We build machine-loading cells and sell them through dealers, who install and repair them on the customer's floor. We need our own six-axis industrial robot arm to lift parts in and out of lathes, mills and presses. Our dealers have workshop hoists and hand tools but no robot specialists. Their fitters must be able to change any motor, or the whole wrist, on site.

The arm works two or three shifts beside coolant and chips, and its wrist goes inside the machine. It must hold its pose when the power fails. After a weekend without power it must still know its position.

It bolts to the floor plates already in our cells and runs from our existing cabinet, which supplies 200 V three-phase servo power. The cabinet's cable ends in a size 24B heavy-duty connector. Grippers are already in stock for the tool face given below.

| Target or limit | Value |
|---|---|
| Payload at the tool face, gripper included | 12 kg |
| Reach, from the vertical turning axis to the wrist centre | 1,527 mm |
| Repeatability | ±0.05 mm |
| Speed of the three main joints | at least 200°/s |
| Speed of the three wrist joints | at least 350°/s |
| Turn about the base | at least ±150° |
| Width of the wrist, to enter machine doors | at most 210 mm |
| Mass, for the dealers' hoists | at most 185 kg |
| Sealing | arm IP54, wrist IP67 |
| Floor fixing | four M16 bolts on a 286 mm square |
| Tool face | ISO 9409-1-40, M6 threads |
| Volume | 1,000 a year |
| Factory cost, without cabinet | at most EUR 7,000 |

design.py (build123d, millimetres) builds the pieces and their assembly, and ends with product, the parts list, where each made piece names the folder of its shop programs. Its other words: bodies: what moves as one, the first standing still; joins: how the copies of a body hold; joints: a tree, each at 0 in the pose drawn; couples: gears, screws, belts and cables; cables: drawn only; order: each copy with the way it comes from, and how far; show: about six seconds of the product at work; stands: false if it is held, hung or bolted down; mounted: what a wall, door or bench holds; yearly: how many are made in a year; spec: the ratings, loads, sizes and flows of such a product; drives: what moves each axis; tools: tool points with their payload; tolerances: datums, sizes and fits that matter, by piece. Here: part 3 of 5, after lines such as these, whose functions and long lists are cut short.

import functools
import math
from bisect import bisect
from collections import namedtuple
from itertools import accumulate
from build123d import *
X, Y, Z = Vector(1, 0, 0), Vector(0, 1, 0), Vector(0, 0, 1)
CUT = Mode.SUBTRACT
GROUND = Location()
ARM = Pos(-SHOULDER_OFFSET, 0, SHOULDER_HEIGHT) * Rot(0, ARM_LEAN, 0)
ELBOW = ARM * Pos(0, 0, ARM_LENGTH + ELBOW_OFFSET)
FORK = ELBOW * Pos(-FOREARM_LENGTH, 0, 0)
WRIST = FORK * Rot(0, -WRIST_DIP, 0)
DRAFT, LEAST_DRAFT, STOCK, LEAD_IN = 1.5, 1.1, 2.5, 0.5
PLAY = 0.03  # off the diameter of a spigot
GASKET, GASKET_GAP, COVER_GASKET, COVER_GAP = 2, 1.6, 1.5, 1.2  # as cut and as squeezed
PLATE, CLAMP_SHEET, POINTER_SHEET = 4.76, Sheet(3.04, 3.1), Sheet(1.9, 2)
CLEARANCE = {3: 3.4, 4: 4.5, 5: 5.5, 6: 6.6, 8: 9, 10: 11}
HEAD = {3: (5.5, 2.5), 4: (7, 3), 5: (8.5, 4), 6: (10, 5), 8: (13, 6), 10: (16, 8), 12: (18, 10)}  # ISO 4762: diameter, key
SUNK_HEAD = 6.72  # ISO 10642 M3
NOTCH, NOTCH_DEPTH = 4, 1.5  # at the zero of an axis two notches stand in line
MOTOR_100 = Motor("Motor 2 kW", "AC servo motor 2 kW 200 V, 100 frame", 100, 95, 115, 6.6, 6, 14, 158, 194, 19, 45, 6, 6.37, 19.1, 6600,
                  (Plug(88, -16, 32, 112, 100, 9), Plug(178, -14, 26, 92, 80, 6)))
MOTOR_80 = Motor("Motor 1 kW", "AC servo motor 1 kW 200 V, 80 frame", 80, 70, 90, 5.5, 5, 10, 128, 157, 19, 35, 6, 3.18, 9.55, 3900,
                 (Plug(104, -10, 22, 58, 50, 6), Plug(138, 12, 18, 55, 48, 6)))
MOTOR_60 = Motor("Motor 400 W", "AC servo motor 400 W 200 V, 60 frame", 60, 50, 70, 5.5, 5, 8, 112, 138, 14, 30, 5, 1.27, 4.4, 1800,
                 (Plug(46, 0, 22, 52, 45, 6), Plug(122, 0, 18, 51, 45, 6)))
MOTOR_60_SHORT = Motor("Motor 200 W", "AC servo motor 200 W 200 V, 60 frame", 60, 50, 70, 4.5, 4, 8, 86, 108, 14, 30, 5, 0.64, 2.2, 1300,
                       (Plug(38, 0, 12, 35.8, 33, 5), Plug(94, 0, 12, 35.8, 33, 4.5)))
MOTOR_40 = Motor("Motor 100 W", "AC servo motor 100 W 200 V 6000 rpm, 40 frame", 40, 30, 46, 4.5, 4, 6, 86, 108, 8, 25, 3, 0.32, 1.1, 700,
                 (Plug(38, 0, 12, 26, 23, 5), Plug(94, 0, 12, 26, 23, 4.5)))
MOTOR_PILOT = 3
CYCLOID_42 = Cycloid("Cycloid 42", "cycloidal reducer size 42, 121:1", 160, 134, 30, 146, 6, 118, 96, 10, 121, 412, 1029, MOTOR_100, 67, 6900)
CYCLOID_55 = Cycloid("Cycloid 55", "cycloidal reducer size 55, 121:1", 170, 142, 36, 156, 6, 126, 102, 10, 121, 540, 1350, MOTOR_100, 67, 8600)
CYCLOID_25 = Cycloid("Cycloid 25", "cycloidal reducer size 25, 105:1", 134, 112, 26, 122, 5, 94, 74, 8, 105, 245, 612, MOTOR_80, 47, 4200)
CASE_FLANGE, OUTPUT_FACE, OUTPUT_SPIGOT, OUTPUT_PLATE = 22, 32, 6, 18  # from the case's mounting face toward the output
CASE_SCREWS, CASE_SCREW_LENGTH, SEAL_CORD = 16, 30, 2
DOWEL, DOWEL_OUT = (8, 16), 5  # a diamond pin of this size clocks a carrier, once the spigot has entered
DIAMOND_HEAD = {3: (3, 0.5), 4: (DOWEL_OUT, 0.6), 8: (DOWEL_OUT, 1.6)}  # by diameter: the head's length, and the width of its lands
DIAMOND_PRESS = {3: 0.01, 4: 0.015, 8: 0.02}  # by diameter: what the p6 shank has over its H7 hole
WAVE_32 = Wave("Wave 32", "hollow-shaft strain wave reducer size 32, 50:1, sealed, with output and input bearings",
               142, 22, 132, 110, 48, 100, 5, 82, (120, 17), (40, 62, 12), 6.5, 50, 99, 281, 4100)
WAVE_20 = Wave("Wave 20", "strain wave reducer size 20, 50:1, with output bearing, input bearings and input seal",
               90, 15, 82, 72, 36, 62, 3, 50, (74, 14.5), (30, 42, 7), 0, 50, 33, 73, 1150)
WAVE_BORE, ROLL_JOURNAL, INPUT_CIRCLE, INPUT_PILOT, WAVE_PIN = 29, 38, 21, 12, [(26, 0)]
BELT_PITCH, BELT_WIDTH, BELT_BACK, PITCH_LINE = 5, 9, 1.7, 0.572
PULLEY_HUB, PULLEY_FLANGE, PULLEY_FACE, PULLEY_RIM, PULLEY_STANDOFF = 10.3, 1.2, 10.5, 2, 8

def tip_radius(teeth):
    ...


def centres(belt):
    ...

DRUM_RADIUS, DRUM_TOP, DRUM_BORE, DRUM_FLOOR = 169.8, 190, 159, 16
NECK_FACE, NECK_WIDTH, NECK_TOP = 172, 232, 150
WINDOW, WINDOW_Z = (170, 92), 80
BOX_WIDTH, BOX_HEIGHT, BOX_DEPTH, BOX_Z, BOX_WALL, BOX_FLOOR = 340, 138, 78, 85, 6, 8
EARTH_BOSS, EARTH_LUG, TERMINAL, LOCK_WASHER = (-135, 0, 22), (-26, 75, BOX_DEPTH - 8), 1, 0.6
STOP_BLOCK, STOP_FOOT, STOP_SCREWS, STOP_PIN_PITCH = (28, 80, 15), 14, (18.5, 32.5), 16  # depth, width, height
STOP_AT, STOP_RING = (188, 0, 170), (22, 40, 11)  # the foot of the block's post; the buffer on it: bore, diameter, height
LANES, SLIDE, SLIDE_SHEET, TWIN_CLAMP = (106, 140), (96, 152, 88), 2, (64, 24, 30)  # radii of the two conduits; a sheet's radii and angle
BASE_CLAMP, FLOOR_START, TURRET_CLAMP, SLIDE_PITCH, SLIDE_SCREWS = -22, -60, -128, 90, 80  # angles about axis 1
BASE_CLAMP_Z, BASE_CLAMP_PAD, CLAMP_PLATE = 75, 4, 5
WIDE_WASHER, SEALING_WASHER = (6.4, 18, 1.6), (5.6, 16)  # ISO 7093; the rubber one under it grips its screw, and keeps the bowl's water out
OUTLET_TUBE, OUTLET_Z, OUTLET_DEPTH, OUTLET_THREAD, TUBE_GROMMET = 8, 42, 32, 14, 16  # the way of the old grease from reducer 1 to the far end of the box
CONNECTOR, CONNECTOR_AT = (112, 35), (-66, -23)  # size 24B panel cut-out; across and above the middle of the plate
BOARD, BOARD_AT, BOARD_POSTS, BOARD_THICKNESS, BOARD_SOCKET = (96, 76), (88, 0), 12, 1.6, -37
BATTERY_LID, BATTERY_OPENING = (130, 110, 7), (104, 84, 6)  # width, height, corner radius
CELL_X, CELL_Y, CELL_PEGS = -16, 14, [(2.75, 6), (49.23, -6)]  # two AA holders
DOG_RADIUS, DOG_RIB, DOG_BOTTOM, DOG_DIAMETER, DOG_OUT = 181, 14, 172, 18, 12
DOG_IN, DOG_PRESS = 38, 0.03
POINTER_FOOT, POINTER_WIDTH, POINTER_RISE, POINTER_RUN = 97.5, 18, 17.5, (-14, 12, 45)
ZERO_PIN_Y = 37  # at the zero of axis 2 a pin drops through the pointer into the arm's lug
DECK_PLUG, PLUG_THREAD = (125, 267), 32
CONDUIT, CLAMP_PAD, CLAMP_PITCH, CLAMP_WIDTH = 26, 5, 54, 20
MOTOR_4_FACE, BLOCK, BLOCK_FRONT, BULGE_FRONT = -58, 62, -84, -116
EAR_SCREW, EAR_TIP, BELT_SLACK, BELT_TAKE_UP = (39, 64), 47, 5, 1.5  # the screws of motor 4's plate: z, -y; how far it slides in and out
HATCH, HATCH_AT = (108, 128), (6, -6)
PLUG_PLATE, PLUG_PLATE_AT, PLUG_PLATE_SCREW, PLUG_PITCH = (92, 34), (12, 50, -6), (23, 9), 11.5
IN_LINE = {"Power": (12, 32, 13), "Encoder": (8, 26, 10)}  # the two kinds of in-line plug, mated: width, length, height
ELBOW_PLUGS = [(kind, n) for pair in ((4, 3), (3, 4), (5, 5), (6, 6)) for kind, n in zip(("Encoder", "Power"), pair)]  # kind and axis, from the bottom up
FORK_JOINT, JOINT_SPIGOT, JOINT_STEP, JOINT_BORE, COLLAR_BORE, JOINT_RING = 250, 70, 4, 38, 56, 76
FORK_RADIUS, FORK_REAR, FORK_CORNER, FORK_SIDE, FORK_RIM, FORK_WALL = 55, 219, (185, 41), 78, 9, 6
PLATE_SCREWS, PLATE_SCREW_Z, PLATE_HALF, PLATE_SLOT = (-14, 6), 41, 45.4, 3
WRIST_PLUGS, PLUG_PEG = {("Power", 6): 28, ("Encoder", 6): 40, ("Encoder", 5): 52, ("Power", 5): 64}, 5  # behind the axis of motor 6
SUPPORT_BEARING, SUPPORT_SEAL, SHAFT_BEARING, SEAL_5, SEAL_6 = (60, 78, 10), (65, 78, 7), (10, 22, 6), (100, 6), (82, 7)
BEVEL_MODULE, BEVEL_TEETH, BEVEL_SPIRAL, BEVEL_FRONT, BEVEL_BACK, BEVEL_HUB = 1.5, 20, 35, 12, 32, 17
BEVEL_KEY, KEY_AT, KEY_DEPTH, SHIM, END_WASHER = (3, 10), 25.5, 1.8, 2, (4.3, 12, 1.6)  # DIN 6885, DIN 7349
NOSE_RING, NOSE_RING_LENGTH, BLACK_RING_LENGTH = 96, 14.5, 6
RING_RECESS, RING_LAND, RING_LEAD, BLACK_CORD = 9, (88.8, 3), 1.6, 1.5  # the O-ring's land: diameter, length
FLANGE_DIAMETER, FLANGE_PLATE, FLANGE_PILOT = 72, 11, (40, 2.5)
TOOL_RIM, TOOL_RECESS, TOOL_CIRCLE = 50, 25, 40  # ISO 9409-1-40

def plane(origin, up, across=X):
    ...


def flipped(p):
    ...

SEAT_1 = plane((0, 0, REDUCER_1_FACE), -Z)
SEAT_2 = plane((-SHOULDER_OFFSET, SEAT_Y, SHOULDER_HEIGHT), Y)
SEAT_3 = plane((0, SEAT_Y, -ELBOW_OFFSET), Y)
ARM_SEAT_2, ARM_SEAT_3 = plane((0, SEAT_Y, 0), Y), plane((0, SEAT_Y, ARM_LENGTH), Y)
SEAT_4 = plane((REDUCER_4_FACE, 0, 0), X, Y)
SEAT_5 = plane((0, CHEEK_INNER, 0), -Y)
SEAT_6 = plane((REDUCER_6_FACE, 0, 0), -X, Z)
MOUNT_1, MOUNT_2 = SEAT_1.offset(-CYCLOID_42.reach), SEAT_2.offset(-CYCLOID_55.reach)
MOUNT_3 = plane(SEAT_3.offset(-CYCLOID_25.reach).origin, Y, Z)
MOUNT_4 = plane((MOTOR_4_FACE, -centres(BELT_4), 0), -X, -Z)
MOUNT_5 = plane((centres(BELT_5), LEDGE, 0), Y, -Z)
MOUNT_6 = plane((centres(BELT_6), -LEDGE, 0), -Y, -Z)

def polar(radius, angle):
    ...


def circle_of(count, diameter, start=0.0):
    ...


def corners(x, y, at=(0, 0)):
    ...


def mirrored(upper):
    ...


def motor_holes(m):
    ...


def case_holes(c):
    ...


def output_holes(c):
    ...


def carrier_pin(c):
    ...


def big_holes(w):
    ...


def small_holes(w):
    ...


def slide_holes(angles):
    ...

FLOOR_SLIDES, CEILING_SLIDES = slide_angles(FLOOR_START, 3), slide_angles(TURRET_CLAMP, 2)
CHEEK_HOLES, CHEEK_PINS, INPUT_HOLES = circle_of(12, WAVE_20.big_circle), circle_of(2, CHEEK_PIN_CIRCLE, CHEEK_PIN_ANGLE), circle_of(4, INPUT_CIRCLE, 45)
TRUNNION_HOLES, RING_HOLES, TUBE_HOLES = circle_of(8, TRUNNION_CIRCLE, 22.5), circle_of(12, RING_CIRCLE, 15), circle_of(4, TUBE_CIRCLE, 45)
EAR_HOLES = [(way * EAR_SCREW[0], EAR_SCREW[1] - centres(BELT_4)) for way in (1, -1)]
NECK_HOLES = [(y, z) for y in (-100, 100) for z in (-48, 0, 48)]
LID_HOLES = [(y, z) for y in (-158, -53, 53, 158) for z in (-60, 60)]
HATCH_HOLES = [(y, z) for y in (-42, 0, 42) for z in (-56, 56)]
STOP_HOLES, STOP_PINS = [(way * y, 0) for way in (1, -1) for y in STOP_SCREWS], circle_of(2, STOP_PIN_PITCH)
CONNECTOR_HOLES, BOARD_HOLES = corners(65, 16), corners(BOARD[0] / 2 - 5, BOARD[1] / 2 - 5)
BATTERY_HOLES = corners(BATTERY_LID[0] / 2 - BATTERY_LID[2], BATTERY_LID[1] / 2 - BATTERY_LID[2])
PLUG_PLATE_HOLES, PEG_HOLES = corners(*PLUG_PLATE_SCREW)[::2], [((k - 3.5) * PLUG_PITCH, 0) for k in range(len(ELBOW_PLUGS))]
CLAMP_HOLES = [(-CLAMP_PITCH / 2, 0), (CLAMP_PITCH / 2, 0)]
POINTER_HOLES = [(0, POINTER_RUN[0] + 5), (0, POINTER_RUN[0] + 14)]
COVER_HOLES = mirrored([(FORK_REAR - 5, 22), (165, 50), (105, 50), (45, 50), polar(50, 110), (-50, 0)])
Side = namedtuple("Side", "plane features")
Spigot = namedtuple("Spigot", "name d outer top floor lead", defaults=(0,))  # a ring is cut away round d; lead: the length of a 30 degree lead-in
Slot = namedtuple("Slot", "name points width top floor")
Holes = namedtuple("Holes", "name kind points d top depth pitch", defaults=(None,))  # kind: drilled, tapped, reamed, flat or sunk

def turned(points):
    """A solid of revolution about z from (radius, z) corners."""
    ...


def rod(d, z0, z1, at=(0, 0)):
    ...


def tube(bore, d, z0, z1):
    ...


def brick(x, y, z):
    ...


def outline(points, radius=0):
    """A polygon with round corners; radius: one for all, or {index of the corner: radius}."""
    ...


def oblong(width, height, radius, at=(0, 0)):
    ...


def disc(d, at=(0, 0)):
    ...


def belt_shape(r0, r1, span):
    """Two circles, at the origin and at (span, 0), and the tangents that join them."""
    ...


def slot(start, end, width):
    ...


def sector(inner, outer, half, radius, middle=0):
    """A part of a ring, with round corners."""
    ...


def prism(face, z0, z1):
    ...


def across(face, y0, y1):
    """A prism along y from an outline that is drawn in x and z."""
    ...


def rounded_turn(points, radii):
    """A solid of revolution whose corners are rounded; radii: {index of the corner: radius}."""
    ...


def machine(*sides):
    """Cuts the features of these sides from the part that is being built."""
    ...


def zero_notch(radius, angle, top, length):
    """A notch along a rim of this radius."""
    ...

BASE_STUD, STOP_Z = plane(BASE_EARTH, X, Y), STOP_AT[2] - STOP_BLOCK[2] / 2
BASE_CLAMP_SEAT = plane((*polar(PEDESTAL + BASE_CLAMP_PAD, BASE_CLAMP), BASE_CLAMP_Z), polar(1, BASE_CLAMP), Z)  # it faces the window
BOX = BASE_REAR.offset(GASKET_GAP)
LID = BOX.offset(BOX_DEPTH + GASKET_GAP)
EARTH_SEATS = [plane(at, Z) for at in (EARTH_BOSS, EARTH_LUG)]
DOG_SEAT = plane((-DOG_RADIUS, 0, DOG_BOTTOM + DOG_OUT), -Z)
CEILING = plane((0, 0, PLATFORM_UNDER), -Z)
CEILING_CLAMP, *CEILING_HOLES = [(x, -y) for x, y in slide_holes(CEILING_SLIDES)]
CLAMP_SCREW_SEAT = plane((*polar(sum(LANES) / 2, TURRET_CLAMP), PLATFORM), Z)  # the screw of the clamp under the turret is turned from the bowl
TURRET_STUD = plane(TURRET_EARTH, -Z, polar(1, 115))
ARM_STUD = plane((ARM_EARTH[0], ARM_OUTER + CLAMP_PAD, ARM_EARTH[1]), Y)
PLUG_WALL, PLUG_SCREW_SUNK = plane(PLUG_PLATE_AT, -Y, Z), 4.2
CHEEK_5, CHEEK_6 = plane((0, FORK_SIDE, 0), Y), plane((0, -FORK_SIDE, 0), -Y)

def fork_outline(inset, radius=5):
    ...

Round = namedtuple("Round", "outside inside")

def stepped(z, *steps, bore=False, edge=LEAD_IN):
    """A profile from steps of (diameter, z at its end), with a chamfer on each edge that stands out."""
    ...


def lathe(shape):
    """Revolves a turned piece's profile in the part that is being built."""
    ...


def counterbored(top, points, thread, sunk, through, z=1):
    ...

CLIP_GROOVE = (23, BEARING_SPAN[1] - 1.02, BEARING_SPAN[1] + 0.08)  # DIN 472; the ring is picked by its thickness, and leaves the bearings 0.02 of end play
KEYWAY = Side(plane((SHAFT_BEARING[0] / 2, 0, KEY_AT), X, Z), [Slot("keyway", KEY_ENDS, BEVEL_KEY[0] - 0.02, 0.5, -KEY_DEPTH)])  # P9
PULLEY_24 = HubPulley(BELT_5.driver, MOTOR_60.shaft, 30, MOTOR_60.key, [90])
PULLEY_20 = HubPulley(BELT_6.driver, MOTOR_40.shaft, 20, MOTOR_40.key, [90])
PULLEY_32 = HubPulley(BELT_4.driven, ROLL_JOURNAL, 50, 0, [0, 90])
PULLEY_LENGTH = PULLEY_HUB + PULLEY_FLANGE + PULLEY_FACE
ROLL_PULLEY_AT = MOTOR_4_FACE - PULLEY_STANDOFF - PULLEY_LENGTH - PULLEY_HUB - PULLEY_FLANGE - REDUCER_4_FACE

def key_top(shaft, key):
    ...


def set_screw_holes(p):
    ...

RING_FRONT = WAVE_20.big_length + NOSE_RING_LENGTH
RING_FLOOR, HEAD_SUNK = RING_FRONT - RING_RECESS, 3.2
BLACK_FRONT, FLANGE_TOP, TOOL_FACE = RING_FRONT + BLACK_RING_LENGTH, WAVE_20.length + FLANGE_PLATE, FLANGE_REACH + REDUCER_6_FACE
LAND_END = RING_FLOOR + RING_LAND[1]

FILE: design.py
NOSE_RING_SHAPE = Round(stepped(WAVE_20.big_length, (WAVE_20.big - PLAY, WAVE_20.big_length + 2.3), (NOSE_RING, RING_FRONT)),
                        [*stepped(WAVE_20.big_length, (WAVE_20.small + 1, RING_FLOOR), bore=True), (RING_LAND[0], RING_FLOOR), (RING_LAND[0], LAND_END),
                         (WAVE_20.big, LAND_END + RING_LEAD), (WAVE_20.big, RING_FRONT - LEAD_IN), (WAVE_20.big + 2 * LEAD_IN, RING_FRONT)])
NOSE_RING_HOLES = counterbored(RING_FLOOR, big_holes(WAVE_20), 3, HEAD_SUNK, RING_FLOOR - WAVE_20.big_length)
BLACK_RING = Round([*stepped(RING_FLOOR, (RING_LAND[0] - 0.08, LAND_END + 0.5), edge=0.3)[:-1], (WAVE_20.big - 0.08, LAND_END + RING_LEAD), (WAVE_20.big - 0.08, BLACK_FRONT - 2.8),
                    (WAVE_20.big - 6, BLACK_FRONT)],
                   stepped(RING_FLOOR, (SEAL_6[0], RING_FLOOR + SEAL_6[1]), (WAVE_20.small + 1.5, BLACK_FRONT), bore=True))
# The black ring has an O-ring, and three set screws hold it by their dimples; it comes off by hand and frees the seal and the reducer's screws
BLACK_GROOVE, RING_SET_SCREW = (RING_LAND[0] - 2.3, RING_FLOOR + 0.9, RING_FLOOR + 2.9), 4
RING_SCREW_SEATS = [plane((*polar(NOSE_RING / 2, a), RING_FRONT - 2.6), polar(1, a), Z) for a in (0, 100, 260)]
NOSE_RING_JIG = [Side(seat, [Holes("set screw", "tapped", [(0, 0)], 3, 0, RING_SET_SCREW + 0.5)]) for seat in RING_SCREW_SEATS]
DIMPLES = [Side(seat.offset((WAVE_20.big - NOSE_RING) / 2), [Holes("dimple", "drilled", [(0, 0)], 3.2, 0, 0.72)]) for seat in RING_SCREW_SEATS]
BLACK_NOTCH = Side(Plane.XY.offset(BLACK_FRONT), [Slot("zero notch", [(WAVE_20.small / 2 - 2, 0), (WAVE_20.big / 2, 0)], NOTCH, 0, -1)])
FLANGE_BACK = WAVE_20.length - FLANGE_PILOT[1]
TOOL_FLANGE = Round(stepped(FLANGE_BACK, (FLANGE_PILOT[0] - PLAY, WAVE_20.length), (FLANGE_DIAMETER, FLANGE_TOP), (TOOL_RIM - 0.02, TOOL_FACE), edge=0.8),
                    stepped(FLANGE_BACK, (0, TOOL_FACE - 6), (TOOL_RECESS, TOOL_FACE), bore=True))
TOOL_HOLES = circle_of(8, TOOL_CIRCLE)
FLANGE_PIN = Side(flipped(Plane.XY.offset(WAVE_20.length)), [Holes("dowel", "reamed", WAVE_PIN, 3, 0, 5.5)])
TOOL_FLANGE_SIDES = [counterbored(FLANGE_TOP, small_holes(WAVE_20), 3, HEAD_SUNK, FLANGE_PLATE),
                     Side(Plane.XY.offset(FLANGE_TOP), [zero_notch(FLANGE_DIAMETER / 2, 0, 0, 9)]),
                     Side(Plane.XY.offset(TOOL_FACE), [Holes("tool threads", "tapped", TOOL_HOLES[1:], 6, 0, 9), Holes("tool dowel", "reamed", TOOL_HOLES[:1], 6, 0, 8)])]


def make_nose_ring():
    with BuildPart() as ring:
        lathe(NOSE_RING_SHAPE)
        machine(NOSE_RING_HOLES, *NOSE_RING_JIG)
    return ring.part


def make_output_ring():
    with BuildPart() as ring:
        lathe(BLACK_RING)
        add(tube(BLACK_GROOVE[0], NOSE_RING, *BLACK_GROOVE[1:]), mode=CUT)
        machine(*DIMPLES, BLACK_NOTCH)
    return ring.part


def make_tool_flange():
    with BuildPart() as flange:
        lathe(TOOL_FLANGE)
        machine(*TOOL_FLANGE_SIDES, FLANGE_PIN)
    return flange.part


# The stop of axis 1 stands about its post, on which the buffer sits. The buffer takes a slow overrun. A harder blow crushes it and goes through solid metal:
# dog, post and the block's screws each shear at over 100 kN. Dog, buffer and block are all renewed after a crash.
STOP_BACK, STOP_MIDDLE = NECK_FACE - STOP_AT[0], -STOP_BLOCK[2] / 2
STOP_PLAN = corners(STOP_BLOCK[0] / 2, STOP_BLOCK[1] / 2, (STOP_BACK + STOP_BLOCK[0] / 2, 0))
STOP_TOP = Side(Plane.XY.offset(STOP_RING[2]), [Spigot("post", STOP_RING[0], 92, 0, -STOP_RING[2], 1), Slot("zero notch", circle_of(2, STOP_RING[0]), NOTCH, 0, -NOTCH_DEPTH)])
STOP_SEAT_AT, STOP_SEAT_WIDTH = 26.5, 30
STOP_FRONT = Side(plane((STOP_BACK + STOP_BLOCK[0], 0, STOP_MIDDLE), X, Y), [
    *(Slot("screw seat", [(way * STOP_SEAT_AT, -16), (way * STOP_SEAT_AT, 16)], STOP_SEAT_WIDTH, 0, STOP_FOOT - STOP_BLOCK[0]) for way in (1, -1)),
    Holes("screws", "drilled", STOP_HOLES, CLEARANCE[8], STOP_FOOT - STOP_BLOCK[0], STOP_FOOT + 0.5)])
STOP_REAR = Side(plane((STOP_BACK, 0, STOP_MIDDLE), -X, Y), [Holes("dowels", "reamed", STOP_PINS, DOWEL[0], 0, DOWEL[1] / 2 + 1)])


def make_stop_block():
    with BuildPart() as block:
        extrude(outline(STOP_PLAN, 2).moved(Pos(0, 0, -STOP_BLOCK[2])), amount=STOP_BLOCK[2] + STOP_RING[2], dir=Z)
        machine(STOP_TOP, STOP_FRONT, STOP_REAR)
    return block.part


def dog_shape(stock=0):
    """stock: what is left on it for grinding."""
    return Round(stepped(-DOG_IN, (DOG_DIAMETER + DOG_PRESS + stock, DOG_OUT), edge=1), None)


DOG_THREAD = Side(Plane.XY.offset(DOG_OUT), [Holes("draw thread", "tapped", [(0, 0)], 6, 0, 7)])


def make_stop_dog():
    with BuildPart() as dog:
        lathe(dog_shape())
        machine(DOG_THREAD)
    return dog.part


# ---- Sheet: plates, gaskets and brackets
def flat_piece(face, thickness, *openings, threads=None):
    with BuildPart() as piece:
        extrude(face.cut(*openings) if openings else face, amount=thickness, dir=Z)
        if threads:
            machine(threads)
    return piece.part


def holes(points, d):
    return [disc(d, p) for p in points]


def shifted(points, by):
    return [(x + by[0], y + by[1]) for x, y in points]


POST = 4.2
LID_THREADS = Side(Plane.XY.offset(PLATE), [Holes("connector screws", "tapped", shifted(CONNECTOR_HOLES, CONNECTOR_AT), 4, 0, PLATE + 2),
                                            Holes("battery lid screws", "tapped", shifted(BATTERY_HOLES, BOARD_AT), 4, 0, PLATE + 2)])
POST_SEATS = Side(Plane.XY.offset(PLATE), [Holes("board posts", "reamed", BOARD_HOLES, POST, 0, PLATE + 2)])
PLUG_PLATE_THREADS = Side(Plane.XY.offset(PLATE), [Holes("screws", "tapped", PLUG_PLATE_HOLES, 4, 0, PLATE + 2)])

def make_connector_plate():
    return flat_piece(oblong(BOX_WIDTH, BOX_HEIGHT - 1, 4), PLATE, oblong(*CONNECTOR, 2, CONNECTOR_AT), oblong(*BATTERY_OPENING, BOARD_AT), *holes(LID_HOLES, CLEARANCE[5]),
                      threads=LID_THREADS)


def make_battery_lid():
    """The cabinet is locked off at its switch before this lid is opened: behind it run the 200 V lines. The base connector stays plugged in.
    The battery board comes out with the lid, still plugged in, and one cell is changed while the other keeps the count"""
    return flat_piece(oblong(*BATTERY_LID), PLATE, *holes(BATTERY_HOLES, CLEARANCE[4]), threads=POST_SEATS)


def make_lid_gasket():
    return flat_piece(oblong(*BATTERY_LID), GASKET, oblong(*BATTERY_OPENING), *holes(BATTERY_HOLES, CLEARANCE[4]))


def make_plug_plate():
    return flat_piece(oblong(*PLUG_PLATE, 3), PLATE, *holes(PEG_HOLES, PLUG_PEG), threads=PLUG_PLATE_THREADS)


def make_plate_gasket():
    return flat_piece(oblong(BOX_WIDTH, BOX_HEIGHT - 1, 4), GASKET, oblong(BOX_WIDTH - 40, BOX_HEIGHT - 32, 6), *holes(LID_HOLES, CLEARANCE[5]))


def make_neck_gasket():
    return flat_piece(oblong(NECK_WIDTH - 8, 116, 4), GASKET, oblong(*WINDOW, 12, (0, WINDOW_Z - BOX_Z)), *holes(NECK_HOLES, CLEARANCE[6]))


def make_elbow_cover():
    return flat_piece(oblong(HATCH[0] - 4, HATCH[1] - 2, 9), PLATE, *holes(HATCH_HOLES, CLEARANCE[4]))


def make_elbow_gasket():
    return flat_piece(oblong(HATCH[0] - 4, HATCH[1] - 2, 9), GASKET, oblong(HATCH[0] - 14, 96, 6), *holes(HATCH_HOLES, CLEARANCE[4]))


def make_cover_gasket():
    return flat_piece(fork_outline(0.4), COVER_GASKET, fork_outline(FORK_RIM + 1), *holes(COVER_HOLES, CLEARANCE[3]))


def make_slide_sheet():
    return flat_piece(sector(*SLIDE[:2], SLIDE[2] / 2, 5), SLIDE_SHEET, *holes(slide_holes([0]), CLEARANCE[6]))


def plate_threads(m):
    return Side(Plane.XY.offset(PLATE), [Holes("motor screws", "tapped", motor_holes(m), m.screw, 0, PLATE + 2)])


def motor_plate(m, plugs=()):
    """The slots let the motor slide to tension its belt; a tongue may carry plugs"""
    w = m.frame / 2 + 2
    tongue = [(plugs[-1] + 8, 9), (w, 9)] if plugs else []
    edge = mirrored([*tongue, (w, 30), (PLATE_SCREWS[1] + 7, PLATE_HALF), (PLATE_SCREWS[0] - 7, PLATE_HALF), (-w - 0.1, 30)])
    slots = [slot((dx - PLATE_SLOT / 2, way * PLATE_SCREW_Z), (dx + PLATE_SLOT / 2, way * PLATE_SCREW_Z), CLEARANCE[4]) for dx in PLATE_SCREWS for way in (1, -1)]
    return flat_piece(outline(edge, 2), PLATE, disc(m.pilot + 0.3), *slots, *holes([(x, 0) for x in plugs], PLUG_PEG), threads=plate_threads(m))


def make_motor_4_plate():
    """Slid inward, the motor's pulley enters the slack belt; then it is drawn outward and its two ears are clamped."""
    w, h, (_, ear) = BLOCK / 2 + 1, MOTOR_60.frame / 2 + 0.5, EAR_HOLES[0]
    half = [(EAR_TIP, -h), (EAR_TIP, ear + BELT_SLACK + 8), (w, ear + BELT_SLACK + 8), (w, h)]
    slots = [slot((x, y - BELT_TAKE_UP), (x, y + BELT_SLACK), CLEARANCE[5]) for x, y in EAR_HOLES]
    return flat_piece(outline([*half, *((-x, y) for x, y in reversed(half))], 3), PLATE, disc(MOTOR_60.pilot + 0.3), *slots, threads=plate_threads(MOTOR_60))


def make_motor_5_plate():
    return motor_plate(MOTOR_60_SHORT)


def make_motor_6_plate():
    return motor_plate(MOTOR_40, list(WRIST_PLUGS.values()))


def folded(path, width, sheet):
    """A strip of sheet whose underside follows the path in x and z, with square bends."""
    ways = [(Vector(*q) - Vector(*p)).normalized() for p, q in zip(path, path[1:])]
    left = [Vector(-w.Y, w.X) * sheet.thick for w in ways]
    upper = [Vector(*p) + n for p, n in zip(path, [left[0], *(a + b for a, b in zip(left, left[1:])), left[-1]])]
    face = outline([*(Vector(*p) for p in path), *reversed(upper)])
    for k, (a, b) in enumerate(zip(ways, ways[1:]), 1):
        inner, outer = (upper[k], path[k]) if a.cross(b).Z > 0 else (path[k], upper[k])
        for corner, radius in ((inner, sheet.bend), (outer, sheet.bend + sheet.thick)):
            face = face.fillet_2d(radius, [face.vertices().sort_by_distance(Vector(corner))[0]])
    return across(face, -width / 2, width / 2)


CLAMP_HEIGHT = CONDUIT - 0.8  # it squeezes the conduit
CLAMP_PATH = [(-CLAMP_PITCH / 2 - 9, 0), (-CONDUIT / 2 - 0.3, 0), (-CONDUIT / 2 - 0.3, CLAMP_HEIGHT), (CONDUIT / 2 + 0.3, CLAMP_HEIGHT), (CONDUIT / 2 + 0.3, 0),
              (CLAMP_PITCH / 2 + 9, 0)]
CLAMP_JIG = Side(Plane.XY.offset(CLAMP_SHEET.thick), [Holes("screws", "drilled", CLAMP_HOLES, CLEARANCE[6], 0, CLAMP_SHEET.thick + 1)])
POINTER_PATH = [(POINTER_RUN[0], 0), (POINTER_RUN[1] + POINTER_SHEET.thick, 0), (POINTER_RUN[1] + POINTER_SHEET.thick, POINTER_RISE), (POINTER_RUN[2], POINTER_RISE)]


def make_harness_clamp():
    with BuildPart() as clamp:
        add(folded(CLAMP_PATH, CLAMP_WIDTH, CLAMP_SHEET))
        machine(CLAMP_JIG)
    return clamp.part


def make_zero_pointer():
    with BuildPart() as pointer:
        add(folded(POINTER_PATH, POINTER_WIDTH, POINTER_SHEET))
        with Locations(*((y, x) for x, y in POINTER_HOLES), (ZERO_PIN_Y, 0, POINTER_RISE)):
            Cylinder(CLEARANCE[4] / 2, 3 * POINTER_SHEET.thick, mode=CUT)
    return pointer.part


def make_battery_board():
    return flat_piece(oblong(*BOARD, 0), BOARD_THICKNESS, *holes(BOARD_HOLES, 3.2),
                      *(hole for y in (-CELL_Y, CELL_Y) for hole in holes(shifted(CELL_PEGS, (CELL_X, y)), 2.64)))


# ---- Bought: servo motors. z runs along the shaft from the flange; the plugs stand on +x.
def motor_section(m):
    r = HEAD[m.screw][0] / 2 + 1.2
    notches = [oblong(40, 40, r, (x + math.copysign(20 - r, x), y + math.copysign(20 - r, y))) for x, y in motor_holes(m)]
    face = oblong(m.frame - 1, m.frame - 1, 0).cut(*notches).face()
    return face.fillet_2d(m.frame / 40, [v for v in face.vertices() if max(abs(v.X), abs(v.Y)) > m.frame / 2 - 0.6])


def brake_front(m):
    return round(0.25 * m.frame) - m.body


def rotor_shape(m, gap=0.0):
    """Shaft, magnets, brake disc and code disc; with a gap, the room that they turn in."""
    r, brake = m.shaft / 2 + gap / 8, (brake_front(m) - m.body) / 2
    points = [(0, 8 - m.length - gap), (r, 8 - m.length - gap)]
    for radius, z0, z1 in ((0.2, -m.body - 9, -m.body - 7), (0.28, brake - 2, brake + 2), (0.25, brake_front(m) + 10, -m.flange - 10)):
        points += [(r, z0 - gap), (radius * m.frame + gap, z0 - gap), (radius * m.frame + gap, z1 + gap), (r, z1 + gap)]
    return turned([*points, (r, m.shaft_length - 0.5), (r - 0.5, m.shaft_length), (0, m.shaft_length)])


def plug_shape(m, p):
    with BuildPart() as plug:
        side = plane((0, p.across, -p.along), X, Y)
        if m.frame > 90:
            add(side * prism(oblong(p.size + 2, p.size + 2, 3), 30, p.reach * 0.58))
            power = p is m.plugs[0]
            add(side * (prism(oblong(p.size, p.size, 6), 30, p.reach) if power else rounded_turn([(0, 30), (p.size / 2, 30), (p.size / 2, p.reach), (0, p.reach)], {2: 3})))
        else:
            add(side * prism(oblong(p.size, p.size + 4, 2), m.frame / 2 - 4, p.reach))
        if p.reach > m.frame / 2 + 8:
            add(rod(p.cable + 6, -p.along, p.size / 2 + 9 - p.along, (p.outlet, p.across)))
    return plug.part


@functools.cache
def motor_stator(m):
    with BuildPart() as stator:
        extrude(oblong(m.frame, m.frame, m.frame / 16).cut(*holes(motor_holes(m), m.hole)), amount=m.flange, dir=-Z)
        add(prism(motor_section(m), brake_front(m), -m.flange))
        add(turned([(0, 0), ((m.pilot - PLAY) / 2, 0), ((m.pilot - PLAY) / 2, MOTOR_PILOT - 0.5), (m.pilot / 2 - 0.5, MOTOR_PILOT), (0, MOTOR_PILOT)]))
        add(plug_shape(m, m.plugs[0]) & brick((0, 200), (-50, 50), (brake_front(m), 0)))
        add(rotor_shape(m, 0.4), mode=CUT)
    return stator.part


@functools.cache
def motor_brake(m):
    with BuildPart() as brake:
        extrude(motor_section(m).moved(Pos(0, 0, -m.body)), amount=m.body + brake_front(m), dir=Z)
        chamfer(brake.faces().sort_by(Axis.Z)[-1].edges(), 0.4)
        add(rotor_shape(m, 0.4), mode=CUT)
    return brake.part


@functools.cache
def motor_encoder(m):
    with BuildPart() as cap:
        if m.frame > 90:
            add(prism(oblong(78, 78, 16), -m.length, -m.body))
            fillet(cap.faces().sort_by(Axis.Z)[0].edges(), 1.5)
        else:
            add(prism(motor_section(m), -m.length, -m.body))
            add(Solid.make_loft([oblong(size, size, 0).outer_wire().moved(Pos(0, 0, z)) for size,
                                 z in ((0.68 * m.frame, -m.length), (m.frame, 0.09 * m.frame - m.length), (m.frame, -m.body))], ruled=True), mode=Mode.INTERSECT)
        add(plug_shape(m, m.plugs[1]) - prism(oblong(m.frame, m.frame, 0), -m.body, 0))
        add(rotor_shape(m, 0.4), mode=CUT)
    return cap.part


@functools.cache
def motor_rotor(m):
    with BuildPart() as rotor:
        add(rotor_shape(m))
        add(brick((0, key_top(m.shaft, m.key)), (0.01 - m.key / 2, m.key / 2 - 0.01), (PULLEY_STANDOFF + 3, m.shaft_length - 2)))
        if m.shaft > 15:
            add(rod(6, m.shaft_length - 15, m.shaft_length), mode=CUT)
    return rotor.part


# ---- Bought: two-stage cycloidal reducers. z = 0 is the case's mounting face. Teeth and lobes are left plain
ECCENTRIC, POST_ANGLES, CRANK_ANGLES, INPUT_HUB, INPUT_GEAR = 1.3, (0, 120, 240), (60, 180, 300), 29.5, 18


def cranks(c):
    return [polar(0.265 * c.output, a) for a in CRANK_ANGLES]


def disc_span(c, k):
    thick = (c.back - 8.5) / 2
    return 11 - c.back + k * (thick + 0.5), 11 - c.back + k * (thick + 0.5) + thick


def ring_groove(d, z):
    return tube(d - 3, d + 1, z - 1.4, z + 1.4)


@functools.cache
def cycloid_case(c):
    r = c.output / 2
    with BuildPart() as case:
        lathe(Round(stepped(-c.back, (c.spigot - PLAY, 0), (c.flange, CASE_FLANGE), edge=1),
                    [(2 * r + 8, -c.back), (2 * r + 8, 10 - c.back), (2 * r + 3, 10 - c.back), (2 * r + 3, 6), (2 * r + 8, 6), (2 * r + 8, CASE_FLANGE)]))
        add([rod(4, 11 - c.back, 3.5, p) for p in circle_of(40, 2 * r + 3)])  # needle pins
        add(ring_groove(c.spigot, -6), mode=CUT)
        machine(counterbored(CASE_FLANGE, case_holes(c), c.screw, c.screw + 0.5, CASE_FLANGE - 1))
        add([rod(CLEARANCE[c.screw], 0, 5, p) for p in case_holes(c)], mode=CUT)
    return case.part


@functools.cache
def cycloid_carrier(c):
    with BuildPart() as carrier:
        lathe(Round(stepped(4, (c.output - 6, 5.95), (c.output - 12, 16.05), (c.output - PLAY, OUTPUT_FACE)), [(INPUT_HUB + 1.5, 4), (INPUT_HUB + 1.5, OUTPUT_FACE)]))
        add(tube(INPUT_HUB + 1.5, c.output - 12, -c.back, 10 - c.back))
        add([rod(c.output / 6, 10 - c.back, 4, polar(0.33 * c.output, a)) for a in POST_ANGLES])
        add(ring_groove(c.output, OUTPUT_FACE - 3.2), mode=CUT)
        add([rod(c.output / 8 + 0.04, -c.back, 20, p) for p in cranks(c)], mode=CUT)
        add([rod(0.53 * c.output - INPUT_GEAR + 1.6, 20, OUTPUT_FACE, p) for p in cranks(c)], mode=CUT)
        add([rod(c.output_screw, OUTPUT_FACE - 2 * c.output_screw - 1, OUTPUT_FACE, p) for p in output_holes(c)], mode=CUT)
        add(rod(DOWEL[0], OUTPUT_FACE - DOWEL_OUT - 2, OUTPUT_FACE, *carrier_pin(c)), mode=CUT)
    return carrier.part


@functools.cache
def cycloid_disc(c):
    posts = [polar(0.33 * c.output, a) for a in POST_ANGLES]
    return flat_piece(disc(c.output - 4.4), disc_span(c, 0)[1] - disc_span(c, 0)[0], disc(INPUT_HUB + 4), *holes(posts, c.output / 6 + 4),
                      *holes(cranks(c), c.output / 8 + 2.9))


@functools.cache
def cycloid_crank(c):
    with BuildPart() as crank:
        add(rod(c.output / 8, -c.back, 21))
        add([rod(c.output / 8 + 2.8, *disc_span(c, k), (way * ECCENTRIC, 0)) for k, way in enumerate((1, -1))])
        add(rod(0.53 * c.output - INPUT_GEAR - 0.4, 21, 28))  # planet gear
    return crank.part


def shaft_end(c):
    return c.motor.shaft_length - c.reach


@functools.cache
def cycloid_input(c):
    start, end, m = PULLEY_STANDOFF + 2 - c.reach, shaft_end(c), c.motor
    with BuildPart() as gear:
        lathe(Round(stepped(start, (INPUT_HUB, end + 4), (INPUT_GEAR, 29)), stepped(start, (m.shaft + 0.02, end), (CLEARANCE[6], end + 14), (11, 29), bore=True)))
        add(brick((0, key_top(m.shaft, m.key) + 0.2), (-m.key / 2, m.key / 2), (start, end - 1)), mode=CUT)
    return gear.part


@functools.cache
def main_bearing(c):
    return tube(c.output - 11.94, c.output + 8, 0, 10)


@functools.cache
def lip_seal(shaft, d, width, oversize=0.3):
    a, b = shaft / 2, (d + oversize) / 2
    return turned([(a + 1, 0), (b - 0.4, 0), (b, 0.4), (b, width), (b - 1.3, width), (b - 1.3, 1.5), (a + 1.8, 1.5), (a + 1.4, width - 1), (a - 0.2, width - 2)])


def cycloid_seal(c):
    return lip_seal(c.output, c.output + 8, 5, 0)


@functools.cache
def o_ring(bore, cord):
    return Solid.make_torus((bore + cord) / 2, cord / 2)


# ---- Bought: strain wave reducers. z = 0 is the face of the big end. Teeth and the bearings' rollers are left plain
INPUT_SEAL, END_WALL, SEAT_WALL, CAM_WIDTH = 3, 5, 2, 7


def input_bearings(w):
    """Where the wave generator's two bearings begin: one in the flexspline's hub, one in the circular spline's."""
    return w.seal_at + INPUT_SEAL + 0.5, w.length - END_WALL - w.bearing[2]


@functools.cache
def wave_flexspline(w):
    (shaft, seat, width), race = w.bearing, w.race[0]
    hub = input_bearings(w)[0] + width
    front = [(shaft + 1, 0), (shaft + 1, w.seal_at)] if w.seal_at else []
    with BuildPart() as big:
        rim = [(w.big - PLAY - 1, 0), (w.big - PLAY, 0.5), (w.big - PLAY, w.big_length), (race, w.big_length), (race, 6), (w.cup, 6), (w.cup, w.length - 7)]
        lathe(Round(rim, [*front, (seat, w.seal_at), (seat, hub), (seat + 2 * SEAT_WALL, hub), (seat + 2 * SEAT_WALL, 6), (w.cup - 1.6, 6), (w.cup - 1.6, w.length - 7)]))
        add([rod(CLEARANCE[w.screw], 0, w.big_length, p) for p in big_holes(w)], mode=CUT)
        if w is WAVE_20:
            add([*(rod(3, 0, 9, p) for p in CHEEK_HOLES), *(rod(4, 0, 5.5, (x, -y)) for x, y in CHEEK_PINS)], mode=CUT)
        else:
            add([rod(3, 0, 6, p) for p in TUBE_HOLES], mode=CUT)
    return big.part


@functools.cache
def wave_circular(w):
    seat, wall, hub = w.bearing[1], w.length - END_WALL, input_bearings(w)[1]
    end = [(seat, wall), (0, wall), (0, w.length)] if w is WAVE_20 else [(seat, w.length)]
    with BuildPart() as small:
        lathe(Round(stepped(6.2, (w.small - 4, 6.95), (w.small - 8, w.big_length - 0.4), (w.small - PLAY, w.length)),
                    [(w.cup + 0.4, 6.2), (w.cup + 0.4, wall), (seat + 2 * SEAT_WALL, wall), (seat + 2 * SEAT_WALL, hub), (seat, hub), *end]))
        add([rod(w.screw, w.length - 3 * w.screw, w.length, p) for p in small_holes(w)], mode=CUT)
        if w is WAVE_20:
            add([rod(FLANGE_PILOT[0], w.length - 3, w.length), rod(3, w.length - 3.5, w.length, *WAVE_PIN)], mode=CUT)
    return small.part


@functools.cache
def wave_generator(w):
    shaft, cam, end = w.bearing[0], input_bearings(w)[1] - 1, ROLL_PULLEY_AT + PULLEY_LENGTH
    with BuildPart() as generator:
        if w is WAVE_20:
            add(rod(shaft, 0, w.length - END_WALL - 0.5))
            add([rod(INPUT_PILOT, 0, 4), *(rod(3, 0, 9, p) for p in INPUT_HOLES)], mode=CUT)
        else:
            lathe(Round(stepped(3, (shaft, ROLL_PULLEY_AT), (ROLL_JOURNAL - 0.02, end), edge=0.3), stepped(3, (WAVE_BORE, end), bore=True)))
            add([Rot(0, 0, a) * brick((ROLL_JOURNAL / 2 - 0.5, shaft), (-6, 6), (ROLL_PULLEY_AT + 1, ROLL_PULLEY_AT + 9)) for a in PULLEY_32.set_screws], mode=CUT)
        add(tube(shaft - 1, w.cup - 1.8, cam - CAM_WIDTH, cam))  # cam and its thin bearing
    return generator.part


@functools.cache
def crossed_roller(w):
    return tube(w.small - 7.94, w.race[0], 7, w.race[1])


def input_bearing(w):
    return tube(w.bearing[0] + 0.06, w.bearing[1], 0, w.bearing[2])


def input_seal(w):
    return lip_seal(*w.bearing[:2], INPUT_SEAL, 0)


# ---- Bought: the rest
@functools.cache
def bevel_gear(hand):
    """A spiral mitre gear, right-handed (1) or left-handed (-1), whose cone has its apex at the origin. The teeth are drawn thin, with more backlash than they have"""
    cone, pressure = BEVEL_MODULE * BEVEL_TEETH / math.sqrt(2), math.radians(20)
    involute = lambda a: math.tan(a) - a
    half_gap = lambda r: (math.pi * BEVEL_MODULE / 4 + 0.1) / cone - involute(pressure) + involute(math.acos(min(1, cone * math.cos(pressure) / r)))
    flank = [Vector(*polar(r, math.degrees(half_gap(r)))) - X * cone for r in (cone + height * BEVEL_MODULE for height in (-1.25, -0.6, 0, 0.6, 1.3))]

    def gap(s):
        """The section of a tooth gap at this distance from the apex."""
        left, right = ([Vector(p.X, way * p.Y) * (s / cone) for p in flank] for way in (1, -1))
        twist = hand * math.degrees(math.tan(math.radians(BEVEL_SPIRAL)) * math.sqrt(2) * math.log(s / cone))
        wire = Wire([Edge.make_spline(right), Edge.make_line(right[-1], left[-1]), Edge.make_spline(left[::-1]), Edge.make_line(left[0], right[0])])
        return Rot(0, 0, twist + 180 / BEVEL_TEETH) * Rot(0, 45, 0) * Pos(0, 0, s) * wire

    groove = Solid.make_loft([gap(s) for s in (14, 16.5, 19, 22)])
    with BuildPart() as gear:
        add(turned([(0, BEVEL_FRONT), (9.5, BEVEL_FRONT), (11.5, 10), (16, 14), (12.5, 17.5), (0, 17.5)]))
        with PolarLocations(0, BEVEL_TEETH):
            add(groove, mode=CUT)
        lathe(Round(stepped(17, (BEVEL_HUB, BEVEL_BACK)), None))
        add([rod(SHAFT_BEARING[0], 0, BEVEL_BACK), brick((0, key_top(SHAFT_BEARING[0], BEVEL_KEY[0]) + 0.2), (-BEVEL_KEY[0] / 2, BEVEL_KEY[0] / 2), (0, BEVEL_BACK))], mode=CUT)
    return gear.part


def timing_belt(belt):
    """The driven pulley is at the origin. Teeth are drawn on the free runs only"""
    r0, r1, span = tip_radius(belt.driven), tip_radius(belt.driver), centres(belt)
    angle = math.degrees(math.acos((r0 - r1) / span))
    start, end = Vector(*polar(r0, angle)), Vector(*polar(r1, angle)) + X * span
    along = (end - start).normalized()
    spots = [start + along * s for s in range(15, int((end - start).length) - 13, BELT_PITCH)]
    with BuildPart() as band:
        extrude(belt_shape(r0 + BELT_BACK, r1 + BELT_BACK, span) - belt_shape(r0, r1, span), amount=BELT_WIDTH / 2, both=True)
        add([rod(2.9, -BELT_WIDTH / 2, BELT_WIDTH / 2, (p.X, way * (p.Y - 0.5))) for p in spots for way in (1, -1)])
    return band.part


def socket(key, top, depth):
    return prism(outline(circle_of(6, key / math.cos(math.pi / 6))), top - depth, top)


@functools.cache
def cap_screw(d, length):
    r, edge = HEAD[d][0] / 2, min(0.12 * d, 0.6)
    return turned([(0, -length), (d / 2 - edge, -length), (d / 2, edge - length), (d / 2, 0), (r, 0), (r, 0.9 * d), (r - 0.09 * d, d),
                   (0, d)]) - socket(HEAD[d][1], d, 0.55 * d)


@functools.cache
def sunk_screw(length):
    return turned([(0, -length), (1.2, -length), (1.5, 0.3 - length), (1.5, 1.5 - SUNK_HEAD / 2), (SUNK_HEAD / 2, 0), (0, 0)]) - socket(2, 0, 1.3)


def button_screw(length):
    """ISO 7380 M6."""
    return turned([(0, -length), (2.4, -length), (3, 0.6 - length), (3, 0), (5.25, 0), (5.25, 0.5), (4.75, 1.3), (2.4, 3.3), (0, 3.3)]) - socket(4, 3.3, 2.1)


@functools.cache
def set_screw(d, length):
    return turned([(0, -length), (0.38 * d, -length), (d / 2, 0.12 * d - length), (d / 2, 0), (0, 0)]) - socket(d / 2, 0, min(2.3 + d / 10, d / 2))


@functools.cache
def dowel(d, length):
    return turned([(0, 0), (d / 2 - 0.4, 0), (d / 2, 0.4), (d / 2, length - 0.4), (d / 2 - 0.4, length), (0, length)])


@functools.cache
def diamond_pin(d, length):
    """The shank is round. The head, from z = 0, bears on two lands toward y, and so leaves its hole free to lie a little off along x."""
    head, land, r, edge = DIAMOND_HEAD[d][0], DIAMOND_HEAD[d][1] / 2, (d - PLAY) / 2, 0.4
    crest = math.sqrt(r ** 2 - land ** 2)
    flanks = mirrored([(d / 3, 0), (land, crest), (land, d), (-land, d), (-land, crest), (-d / 3, 0)])
    with BuildPart() as pin:
        add(turned([(0, 0), (r - edge, 0), (r, edge), (r, head + edge), (0, head + edge)]))
        extrude(outline(flanks), amount=length, dir=Z, mode=Mode.INTERSECT)
        add(Pos(0, 0, head) * dowel(d + DIAMOND_PRESS[d], length - head))
    return pin.part


@functools.cache
def bearing_ring(sizes, outer):
    """The row of balls is drawn as a rib on the outer ring, which runs in the inner ring's groove"""
    bore, d, width = sizes
    race, balls = (bore + share * (d - bore) + 0.1 * outer for share in (0.32, 0.18))
    track = [(race, 0), (race, 0.2 * width), (balls, 0.4 * width), (balls, 0.6 * width), (race, 0.8 * width), (race, width)]
    shape = Round(stepped(0, (d, width), edge=0.3), track) if outer else Round(track, stepped(0, (bore, width), bore=True, edge=0.3))
    with BuildPart() as ring:
        lathe(shape)
    return ring.part


def circlip():
    """DIN 472 22 x 1, as it sits in its groove: 2.5 wide at the back, with lugs of 4.2 and plier holes of 2."""
    r = CLIP_GROOVE[0] / 2
    with BuildPart() as clip:
        with BuildSketch():
            Circle(r)
            add(disc(2 * r - 4, (0.5, 0)), mode=CUT)
            add(sector(r - 4.2, r, 38, 0))
            add([sector(r - 5, r + 1, 10, 0), *holes([polar(r - 2.3, way * 24) for way in (1, -1)], 2)], mode=CUT)
        extrude(amount=1)
    return clip.part


def stop_buffer(b):
    return rounded_turn([(0, -b.stud), (b.thread / 2, -b.stud), (b.thread / 2, 0), (b.d / 2, 0), (b.d / 2, b.height), (0, b.height)], {4: 3})


def twin_clamp():
    """Its two halves and their cover plate are drawn as one"""
    ways = [plane((r - sum(LANES) / 2, 0, TWIN_CLAMP[2] / 2), Y) * rod(CONDUIT, -20, 20) for r in LANES]
    return prism(oblong(*TWIN_CLAMP[:2], 3), 0, TWIN_CLAMP[2]).cut(*ways, rod(CLEARANCE[6], 0, TWIN_CLAMP[2]))


def clamp_plate():
    return prism(oblong(*TWIN_CLAMP[:2], 3), 0, CLAMP_PLATE) - rod(6, 0, CLAMP_PLATE)


def tube_fitting():
    return turned([(2.5, -8), (5, -8), (5, 0), (7.5, 0), (7.5, 20), (OUTLET_TUBE / 2, 20), (OUTLET_TUBE / 2, 6), (2.5, 6)]) - socket(5, 6, 14)


def outlet_fitting():
    r = OUTLET_THREAD / 2
    return turned([(0, -10), (OUTLET_TUBE / 2, -10), (OUTLET_TUBE / 2, -24), (r - 1, -24), (r - 1, -8), (r, -8), (r, 0), (r + 2.5, 0), (r + 2.5, 5), (0, 5)]) - socket(6, 5, 4)


def in_line_plug(kind, n):
    """Plug and socket, mated. The place of the rib, which runs in a way of the socket, codes them for axis n; the socket's split peg snaps through a plate."""
    (width, length, height), r, rib = IN_LINE[kind], PLUG_PEG / 2 - 0.1, 1.8 * (n - 4.5)
    peg = turned([(0, 0), (r, 0), (r, -PLATE - 0.1), (r + 0.45, -PLATE - 0.1), (r - 0.5, -PLATE - 2.2), (0, -PLATE - 2.2)]) - brick((-1.2, 1.2), (-4, 4), (-9, 0))
    return prism(oblong(width, length, 1), 0, height).fuse(*peg.solids(), brick((rib - 0.6, rib + 0.6), (-6, 6), (height, height + 0.8)))


def board_post():
    return rod(POST, 0, BOARD_POSTS) + rod(POST + 0.2, 0, 1.2) - rod(3, BOARD_POSTS - 8, BOARD_POSTS)


def ring_terminal():
    return tube(5.3, 10, 0, TERMINAL).fuse(brick((-2.5, 2.5), (-10, -4), (0, TERMINAL)), plane((0, -9, 3), -Y) * rod(6, 0, 8))


WRIST_LEADS = [(3, 3, 5), (-3, 3, 4.5), (3, -3, 4.5), (-3, -3, 5)]  # in the forearm: y, z, diameter


def collar_grommet():
    r = JOINT_BORE / 2 + 1
    return turned([(0, -7), (r - 1.5, -7), (r, -5.5), (r, 0), (r + 1.3, 0), (r + 1, 2), (0, 2)]).cut(*(rod(d, -7, 2, (y, z)) for y, z, d in WRIST_LEADS))


def grommet(hole, *ways):
    """ways: diameter and place of each cable."""
    r = hole / 2
    return turned([(0, -7), (r - 1, -7), (r + 0.15, -6), (r + 0.15, 0), (r + 2.5, 0), (r + 2, 2), (0, 2)]).cut(*(rod(d, -7, 2, (x, 0)) for d, x in ways))


GLAND_INSIDE, GLAND_NOSE, INSERT, INSERT_HOLES = -12, 24, 12, circle_of(8, 17.5)


def conduit_gland():
    with BuildPart() as gland:
        lathe(Round(stepped(GLAND_INSIDE, (PLUG_THREAD, 0), (58, 6), (36, GLAND_NOSE), edge=1), stepped(GLAND_INSIDE, (CONDUIT, GLAND_NOSE), bore=True)))
    return gland.part


def cable_insert():
    return flat_piece(disc(CONDUIT + 1), INSERT, *holes(INSERT_HOLES, 6))


CONNECTOR_INSIDE = -19


def connector_flange():
    return oblong(142, 45, 4).cut(*holes(CONNECTOR_HOLES, CLEARANCE[4])).face()


def connector_gasket():
    return flat_piece(connector_flange(), GASKET, oblong(*CONNECTOR, 2))


def base_connector():
    """Bulkhead housing with its locking lever and its insert, which unscrews and stays with the harness; z = 0 is the face that lies on its gasket."""
    with BuildPart() as connector:
        extrude(connector_flange(), amount=4, dir=Z)
        add([prism(oblong(120, 43, 5), 4, 27), prism(oblong(CONNECTOR[0] - 2, CONNECTOR[1] - 2, 2), CONNECTOR_INSIDE, 0)])
        add(prism(oblong(108, 33, 2), 14, 27), mode=CUT)
        add([rod(2.5, 14, 24, (x, y)) for x in range(-48, 49, 12) for y in (-9, 0, 9)])
        arm = outline([(-40, 8), (-34, 18), (-82, 41), (-88, 33)], 3)
        add([across(arm, way * 21, way * 27.5) for way in (1, -1)])
        add(plane((-84, 0, 36), Y) * rod(8, -24, 24))
        add(across(outline([(-87, 35), (-81, 35), (-81, 53), (-87, 53)], 2), -15, 15))
    return connector.part


# ---- Sites of the bought and the repeated parts: use -> piece, the body that carries it, and its places
Site = namedtuple("Site", "piece body places")
FRAMES = {"frame": GROUND, "turret": GROUND, "lower arm": ARM, "elbow": ELBOW, "forearm": ELBOW, "wrist": WRIST, "flange": WRIST}
OUT_5, OUT_6, FORWARD = plane((0, 0, 0), Y), plane((0, 0, 0), -Y, -X), plane((0, 0, 0), -X, Z)
LID_FACE = LID.offset(PLATE)
CONNECTOR_SEAT = LID_FACE.offset(GASKET_GAP)
BATTERY_SEAT = LID_FACE.shift_origin(LID_FACE.from_local_coords(BOARD_AT))
BATTERY_FACE = BATTERY_SEAT.offset(GASKET_GAP + PLATE)
BOARD_SEAT = flipped(BATTERY_FACE).offset(BOARD_POSTS)
STOP_SEAT, FLOOR, PEDESTAL_CEILING = plane(STOP_AT, Z), Plane.XY.offset(DRUM_FLOOR), SEAT_1.offset(OUTPUT_FACE + OUTPUT_PLATE)
PLUG_SEAT = plane(MOUNT_6.offset(PLATE).origin, -Y)
COVER_SEATS = [side.offset(COVER_GAP) for side in (CHEEK_5, CHEEK_6)]
BEVEL_PHASE = Rot(0, 0, 180 / BEVEL_TEETH)


def on(frame, side, points=((0, 0),), turn=0):
    return [frame * side.location * Pos(*p) * Rot(0, 0, turn) for p in points]


def screws(size, body, frame, side, points=((0, 0),)):
    return Site(f"Screw {size}", body, on(frame, side, points))


def motor_sites(n, m, body, frame, mount, screw):
    return {**{f"{part} {n}": Site(f"{m.label} {part}", body, on(frame, mount)) for part in ("stator", "brake", "encoder")},
            f"rotor {n}": Site(f"{m.label} rotor", f"rotor {n}", on(frame, mount)),
            f"motor {n} screws": screws(screw, body, frame, flipped(mount.offset(-m.flange)), motor_holes(m))}


def cycloid_sites(n, c, case, case_seat, carrier, carrier_seat, mount, screw):
    fixed, moving = FRAMES[case], FRAMES[carrier]
    return {
        f"case {n}": Site(f"{c.label} case", case, on(fixed, case_seat)),
        f"main bearings {n}": Site(f"{c.label} main bearing", case, on(fixed, case_seat, [(0, 0, -c.back), (0, 0, 6)])),
        f"lip seal {n}": Site(f"{c.label} seal", case, on(fixed, flipped(case_seat.offset(CASE_FLANGE)))),
        f"carrier {n}": Site(f"{c.label} carrier", carrier, on(moving, carrier_seat)),
        f"discs {n}": Site(f"{c.label} disc", carrier, on(moving, carrier_seat, [(way * ECCENTRIC, 0, disc_span(c, k)[0]) for k, way in enumerate((1, -1))])),
        f"cranks {n}": Site(f"{c.label} crank", carrier, on(moving, carrier_seat, cranks(c))),
        f"input gear {n}": Site(f"{c.label} input gear", f"rotor {n}", on(fixed, mount.offset(c.reach))),
        f"end screw {n}": screws("M6x25", f"rotor {n}", fixed, mount.offset(c.motor.shaft_length + 14)),
        f"case ring {n}": Site(f"O-ring {c.spigot - 3}", case, on(fixed, case_seat.offset(-6))),
        f"carrier ring {n}": Site(f"O-ring {c.output - 3}", carrier, on(moving, carrier_seat.offset(OUTPUT_FACE - 3.2))),
        f"case {n} screws": screws(f"M{c.screw}x{CASE_SCREW_LENGTH}", case, fixed, case_seat.offset(CASE_FLANGE - c.screw - 0.5), case_holes(c)),
        f"carrier {n} dowel": Site("Diamond pin 8x16", carrier, on(moving, carrier_seat.offset(OUTPUT_FACE - DOWEL_OUT), carrier_pin(c))),
        f"carrier {n} screws": screws(screw, carrier, moving, carrier_seat.offset(OUTPUT_FACE + OUTPUT_PLATE), output_holes(c))}


def wave_sites(n, w, seat, big, big_frame, small, small_frame, turn=0):
    return {f"flexspline {n}": Site(f"{w.label} flexspline", big, on(big_frame, seat)),
            f"crossed roller {n}": Site(f"{w.label} crossed roller", big, on(big_frame, seat)),
            f"circular spline {n}": Site(f"{w.label} circular spline", small, on(small_frame, seat)),
            f"generator {n}": Site(f"{w.label} generator", f"generator {n}", on(big_frame, seat, turn=turn)),
            f"input seal {n}": Site(f"{w.label} input seal", big, on(big_frame, seat.offset(w.seal_at))),
            f"front bearing {n}": Site(f"{w.label} input bearing", big, on(big_frame, seat.offset(input_bearings(w)[0]))),
            f"rear bearing {n}": Site(f"{w.label} input bearing", small, on(small_frame, seat.offset(input_bearings(w)[1])))}


def pulley_sites(use, piece, p, body, frame, seat, length):
    places = [frame * seat.location * side.plane.location * Pos(0, 0, (p.bore - p.hub) / 2 + length - 0.5 * (not p.key)) for side in set_screw_holes(p)]
    return {use: Site(piece, body, on(frame, seat)), f"{use} screws": Site(f"Set screw M4x{length}", body, places)}


def bevel_sites(use, piece, body, at):
    washer = flipped(Plane.XY.offset(BEVEL_FRONT))
    return {use: Site(piece, body, [at]), f"{use} shim": Site("Shim", body, on(at, Plane.XY.offset(BEVEL_BACK))),
            f"{use} key": Site("Key", body, on(at, KEYWAY.plane.offset(-KEY_DEPTH))), f"{use} washer": Site("End washer", body, on(at, washer)),
            f"{use} screw": screws("M4x10", body, at, washer.offset(END_WASHER[2]))}


def earth_sites(use, body, frame, seat):
    """The toothed washer lies under the terminal, on the bare face."""
    return {f"{use} washer": Site("Toothed washer", body, on(frame, seat)), f"{use} terminal": Site("Earth terminal", body, on(frame, seat.offset(LOCK_WASHER))),
            f"{use} screw": screws("M5x10", body, frame, seat.offset(LOCK_WASHER + TERMINAL))}

def slide_sites(use, body, face, angles, points):
    """The slide sheets on a face of the ring round the pedestal."""
    top = face.offset(SLIDE_SHEET)
    return {f"{use} sheets": Site("Slide sheet", body, [face.location * Rot(0, 0, face.z_dir.Z * a) for a in angles]),
            f"{use} sheet washers": Site("Wide washer", body, on(GROUND, top, points)),
            f"{use} sheet screws": Site("Button screw", body, on(GROUND, top.offset(WIDE_WASHER[2]), points))}


def plug_sites(use, body, frame, seat, places):
    return {f"{use} {kind} {n}": Site(f"{kind} plug {n}", body, on(frame, seat, [at])) for (kind, n), at in places}


SHAFT_6, BEVEL_6 = WRIST * OUT_6.location, WRIST * FORWARD.location * BEVEL_PHASE
SITES = {
    **cycloid_sites(1, CYCLOID_42, "turret", SEAT_1, "frame", SEAT_1, MOUNT_1, "M10x35"),
    **cycloid_sites(2, CYCLOID_55, "turret", SEAT_2, "lower arm", ARM_SEAT_2, MOUNT_2, "M10x35"),
    **cycloid_sites(3, CYCLOID_25, "elbow", SEAT_3, "lower arm", ARM_SEAT_3, MOUNT_3, "M8x30"),
    **wave_sites(4, WAVE_32, SEAT_4, "forearm", ELBOW, "elbow", ELBOW),
    **wave_sites(5, WAVE_20, SEAT_5, "forearm", FORK, "wrist", WRIST),
    **wave_sites(6, WAVE_20, SEAT_6, "wrist", WRIST, "flange", WRIST, 180 / BEVEL_TEETH),
    **motor_sites(1, MOTOR_100, "turret", GROUND, MOUNT_1, "M6x25"),
    **motor_sites(2, MOTOR_100, "turret", GROUND, MOUNT_2, "M6x25"),
    **motor_sites(3, MOTOR_80, "elbow", ELBOW, MOUNT_3, "M5x20"),
    **motor_sites(4, MOTOR_60, "elbow", ELBOW, MOUNT_4, "M5x12"),
    **motor_sites(5, MOTOR_60_SHORT, "forearm", FORK, MOUNT_5, "M4x12"),
    **motor_sites(6, MOTOR_40, "forearm", FORK, MOUNT_6, "M4x10"),
    **pulley_sites("pulley 4", "Motor pulley", PULLEY_24, "rotor 4", ELBOW, MOUNT_4.offset(PULLEY_STANDOFF), 8),
    **pulley_sites("pulley 5", "Motor pulley", PULLEY_24, "rotor 5", FORK, MOUNT_5.offset(PULLEY_STANDOFF), 8),
    **pulley_sites("pulley 6", "Small pulley", PULLEY_20, "rotor 6", FORK, MOUNT_6.offset(PULLEY_STANDOFF), 6),
    **pulley_sites("roll pulley", "Roll pulley", PULLEY_32, "generator 4", ELBOW, SEAT_4.offset(ROLL_PULLEY_AT), 6),
    **bevel_sites("driving bevel", "Bevel gear", "pulley shaft", SHAFT_6),
    **bevel_sites("driven bevel", "Left bevel gear", "generator 6", BEVEL_6),
    **earth_sites("box earth", "frame", BOX.location, EARTH_SEATS[0]),
    **earth_sites("base earth", "frame", GROUND, BASE_STUD),
    **earth_sites("turret earth", "turret", GROUND, TURRET_STUD),
    **earth_sites("arm earth", "lower arm", ARM, ARM_STUD),
    **slide_sites("floor", "frame", FLOOR, FLOOR_SLIDES, slide_holes(FLOOR_SLIDES)),
    **slide_sites("ceiling", "turret", CEILING, CEILING_SLIDES, CEILING_HOLES),
    **plug_sites("elbow", "elbow", ELBOW, PLUG_WALL.offset(PLATE), zip(ELBOW_PLUGS, PEG_HOLES)),
    **plug_sites("wrist", "forearm", FORK, PLUG_SEAT, [(plug, (x, 0)) for plug, x in WRIST_PLUGS.items()]),
    "base clamp": Site("Twin clamp", "frame", on(GROUND, BASE_CLAMP_SEAT)),
    "base clamp screw": screws("M6x40", "frame", GROUND, BASE_CLAMP_SEAT.offset(TWIN_CLAMP[2])),
    "ceiling clamp": Site("Twin clamp", "turret", on(GROUND, CEILING.offset(SLIDE_SHEET), [CEILING_CLAMP], -TURRET_CLAMP)),
    "ceiling clamp plate": Site("Clamp plate", "turret", on(GROUND, CEILING.offset(SLIDE_SHEET + TWIN_CLAMP[2]), [CEILING_CLAMP], -TURRET_CLAMP)),
    "ceiling clamp seal": Site("Sealing washer", "turret", on(GROUND, CLAMP_SCREW_SEAT)),
    "ceiling clamp washer": Site("Wide washer", "turret", on(GROUND, CLAMP_SCREW_SEAT.offset(GASKET_GAP))),
    "ceiling clamp screw": screws("M6x55", "turret", GROUND, CLAMP_SCREW_SEAT.offset(GASKET_GAP + WIDE_WASHER[2])),
    "rear seal 4": Site("Wave 32 input seal", "elbow", on(ELBOW, flipped(SEAT_4.offset(WAVE_32.length - 1)))),
    "output seal 4": Site("Wave 32 output seal", "forearm", on(ELBOW, flipped(SEAT_4.offset(WAVE_32.big_length - 0.5)))),
    "dog": Site("Stop dog", "turret", on(GROUND, DOG_SEAT)),
    "buffer 1": Site("Ring buffer", "frame", on(GROUND, STOP_SEAT)),
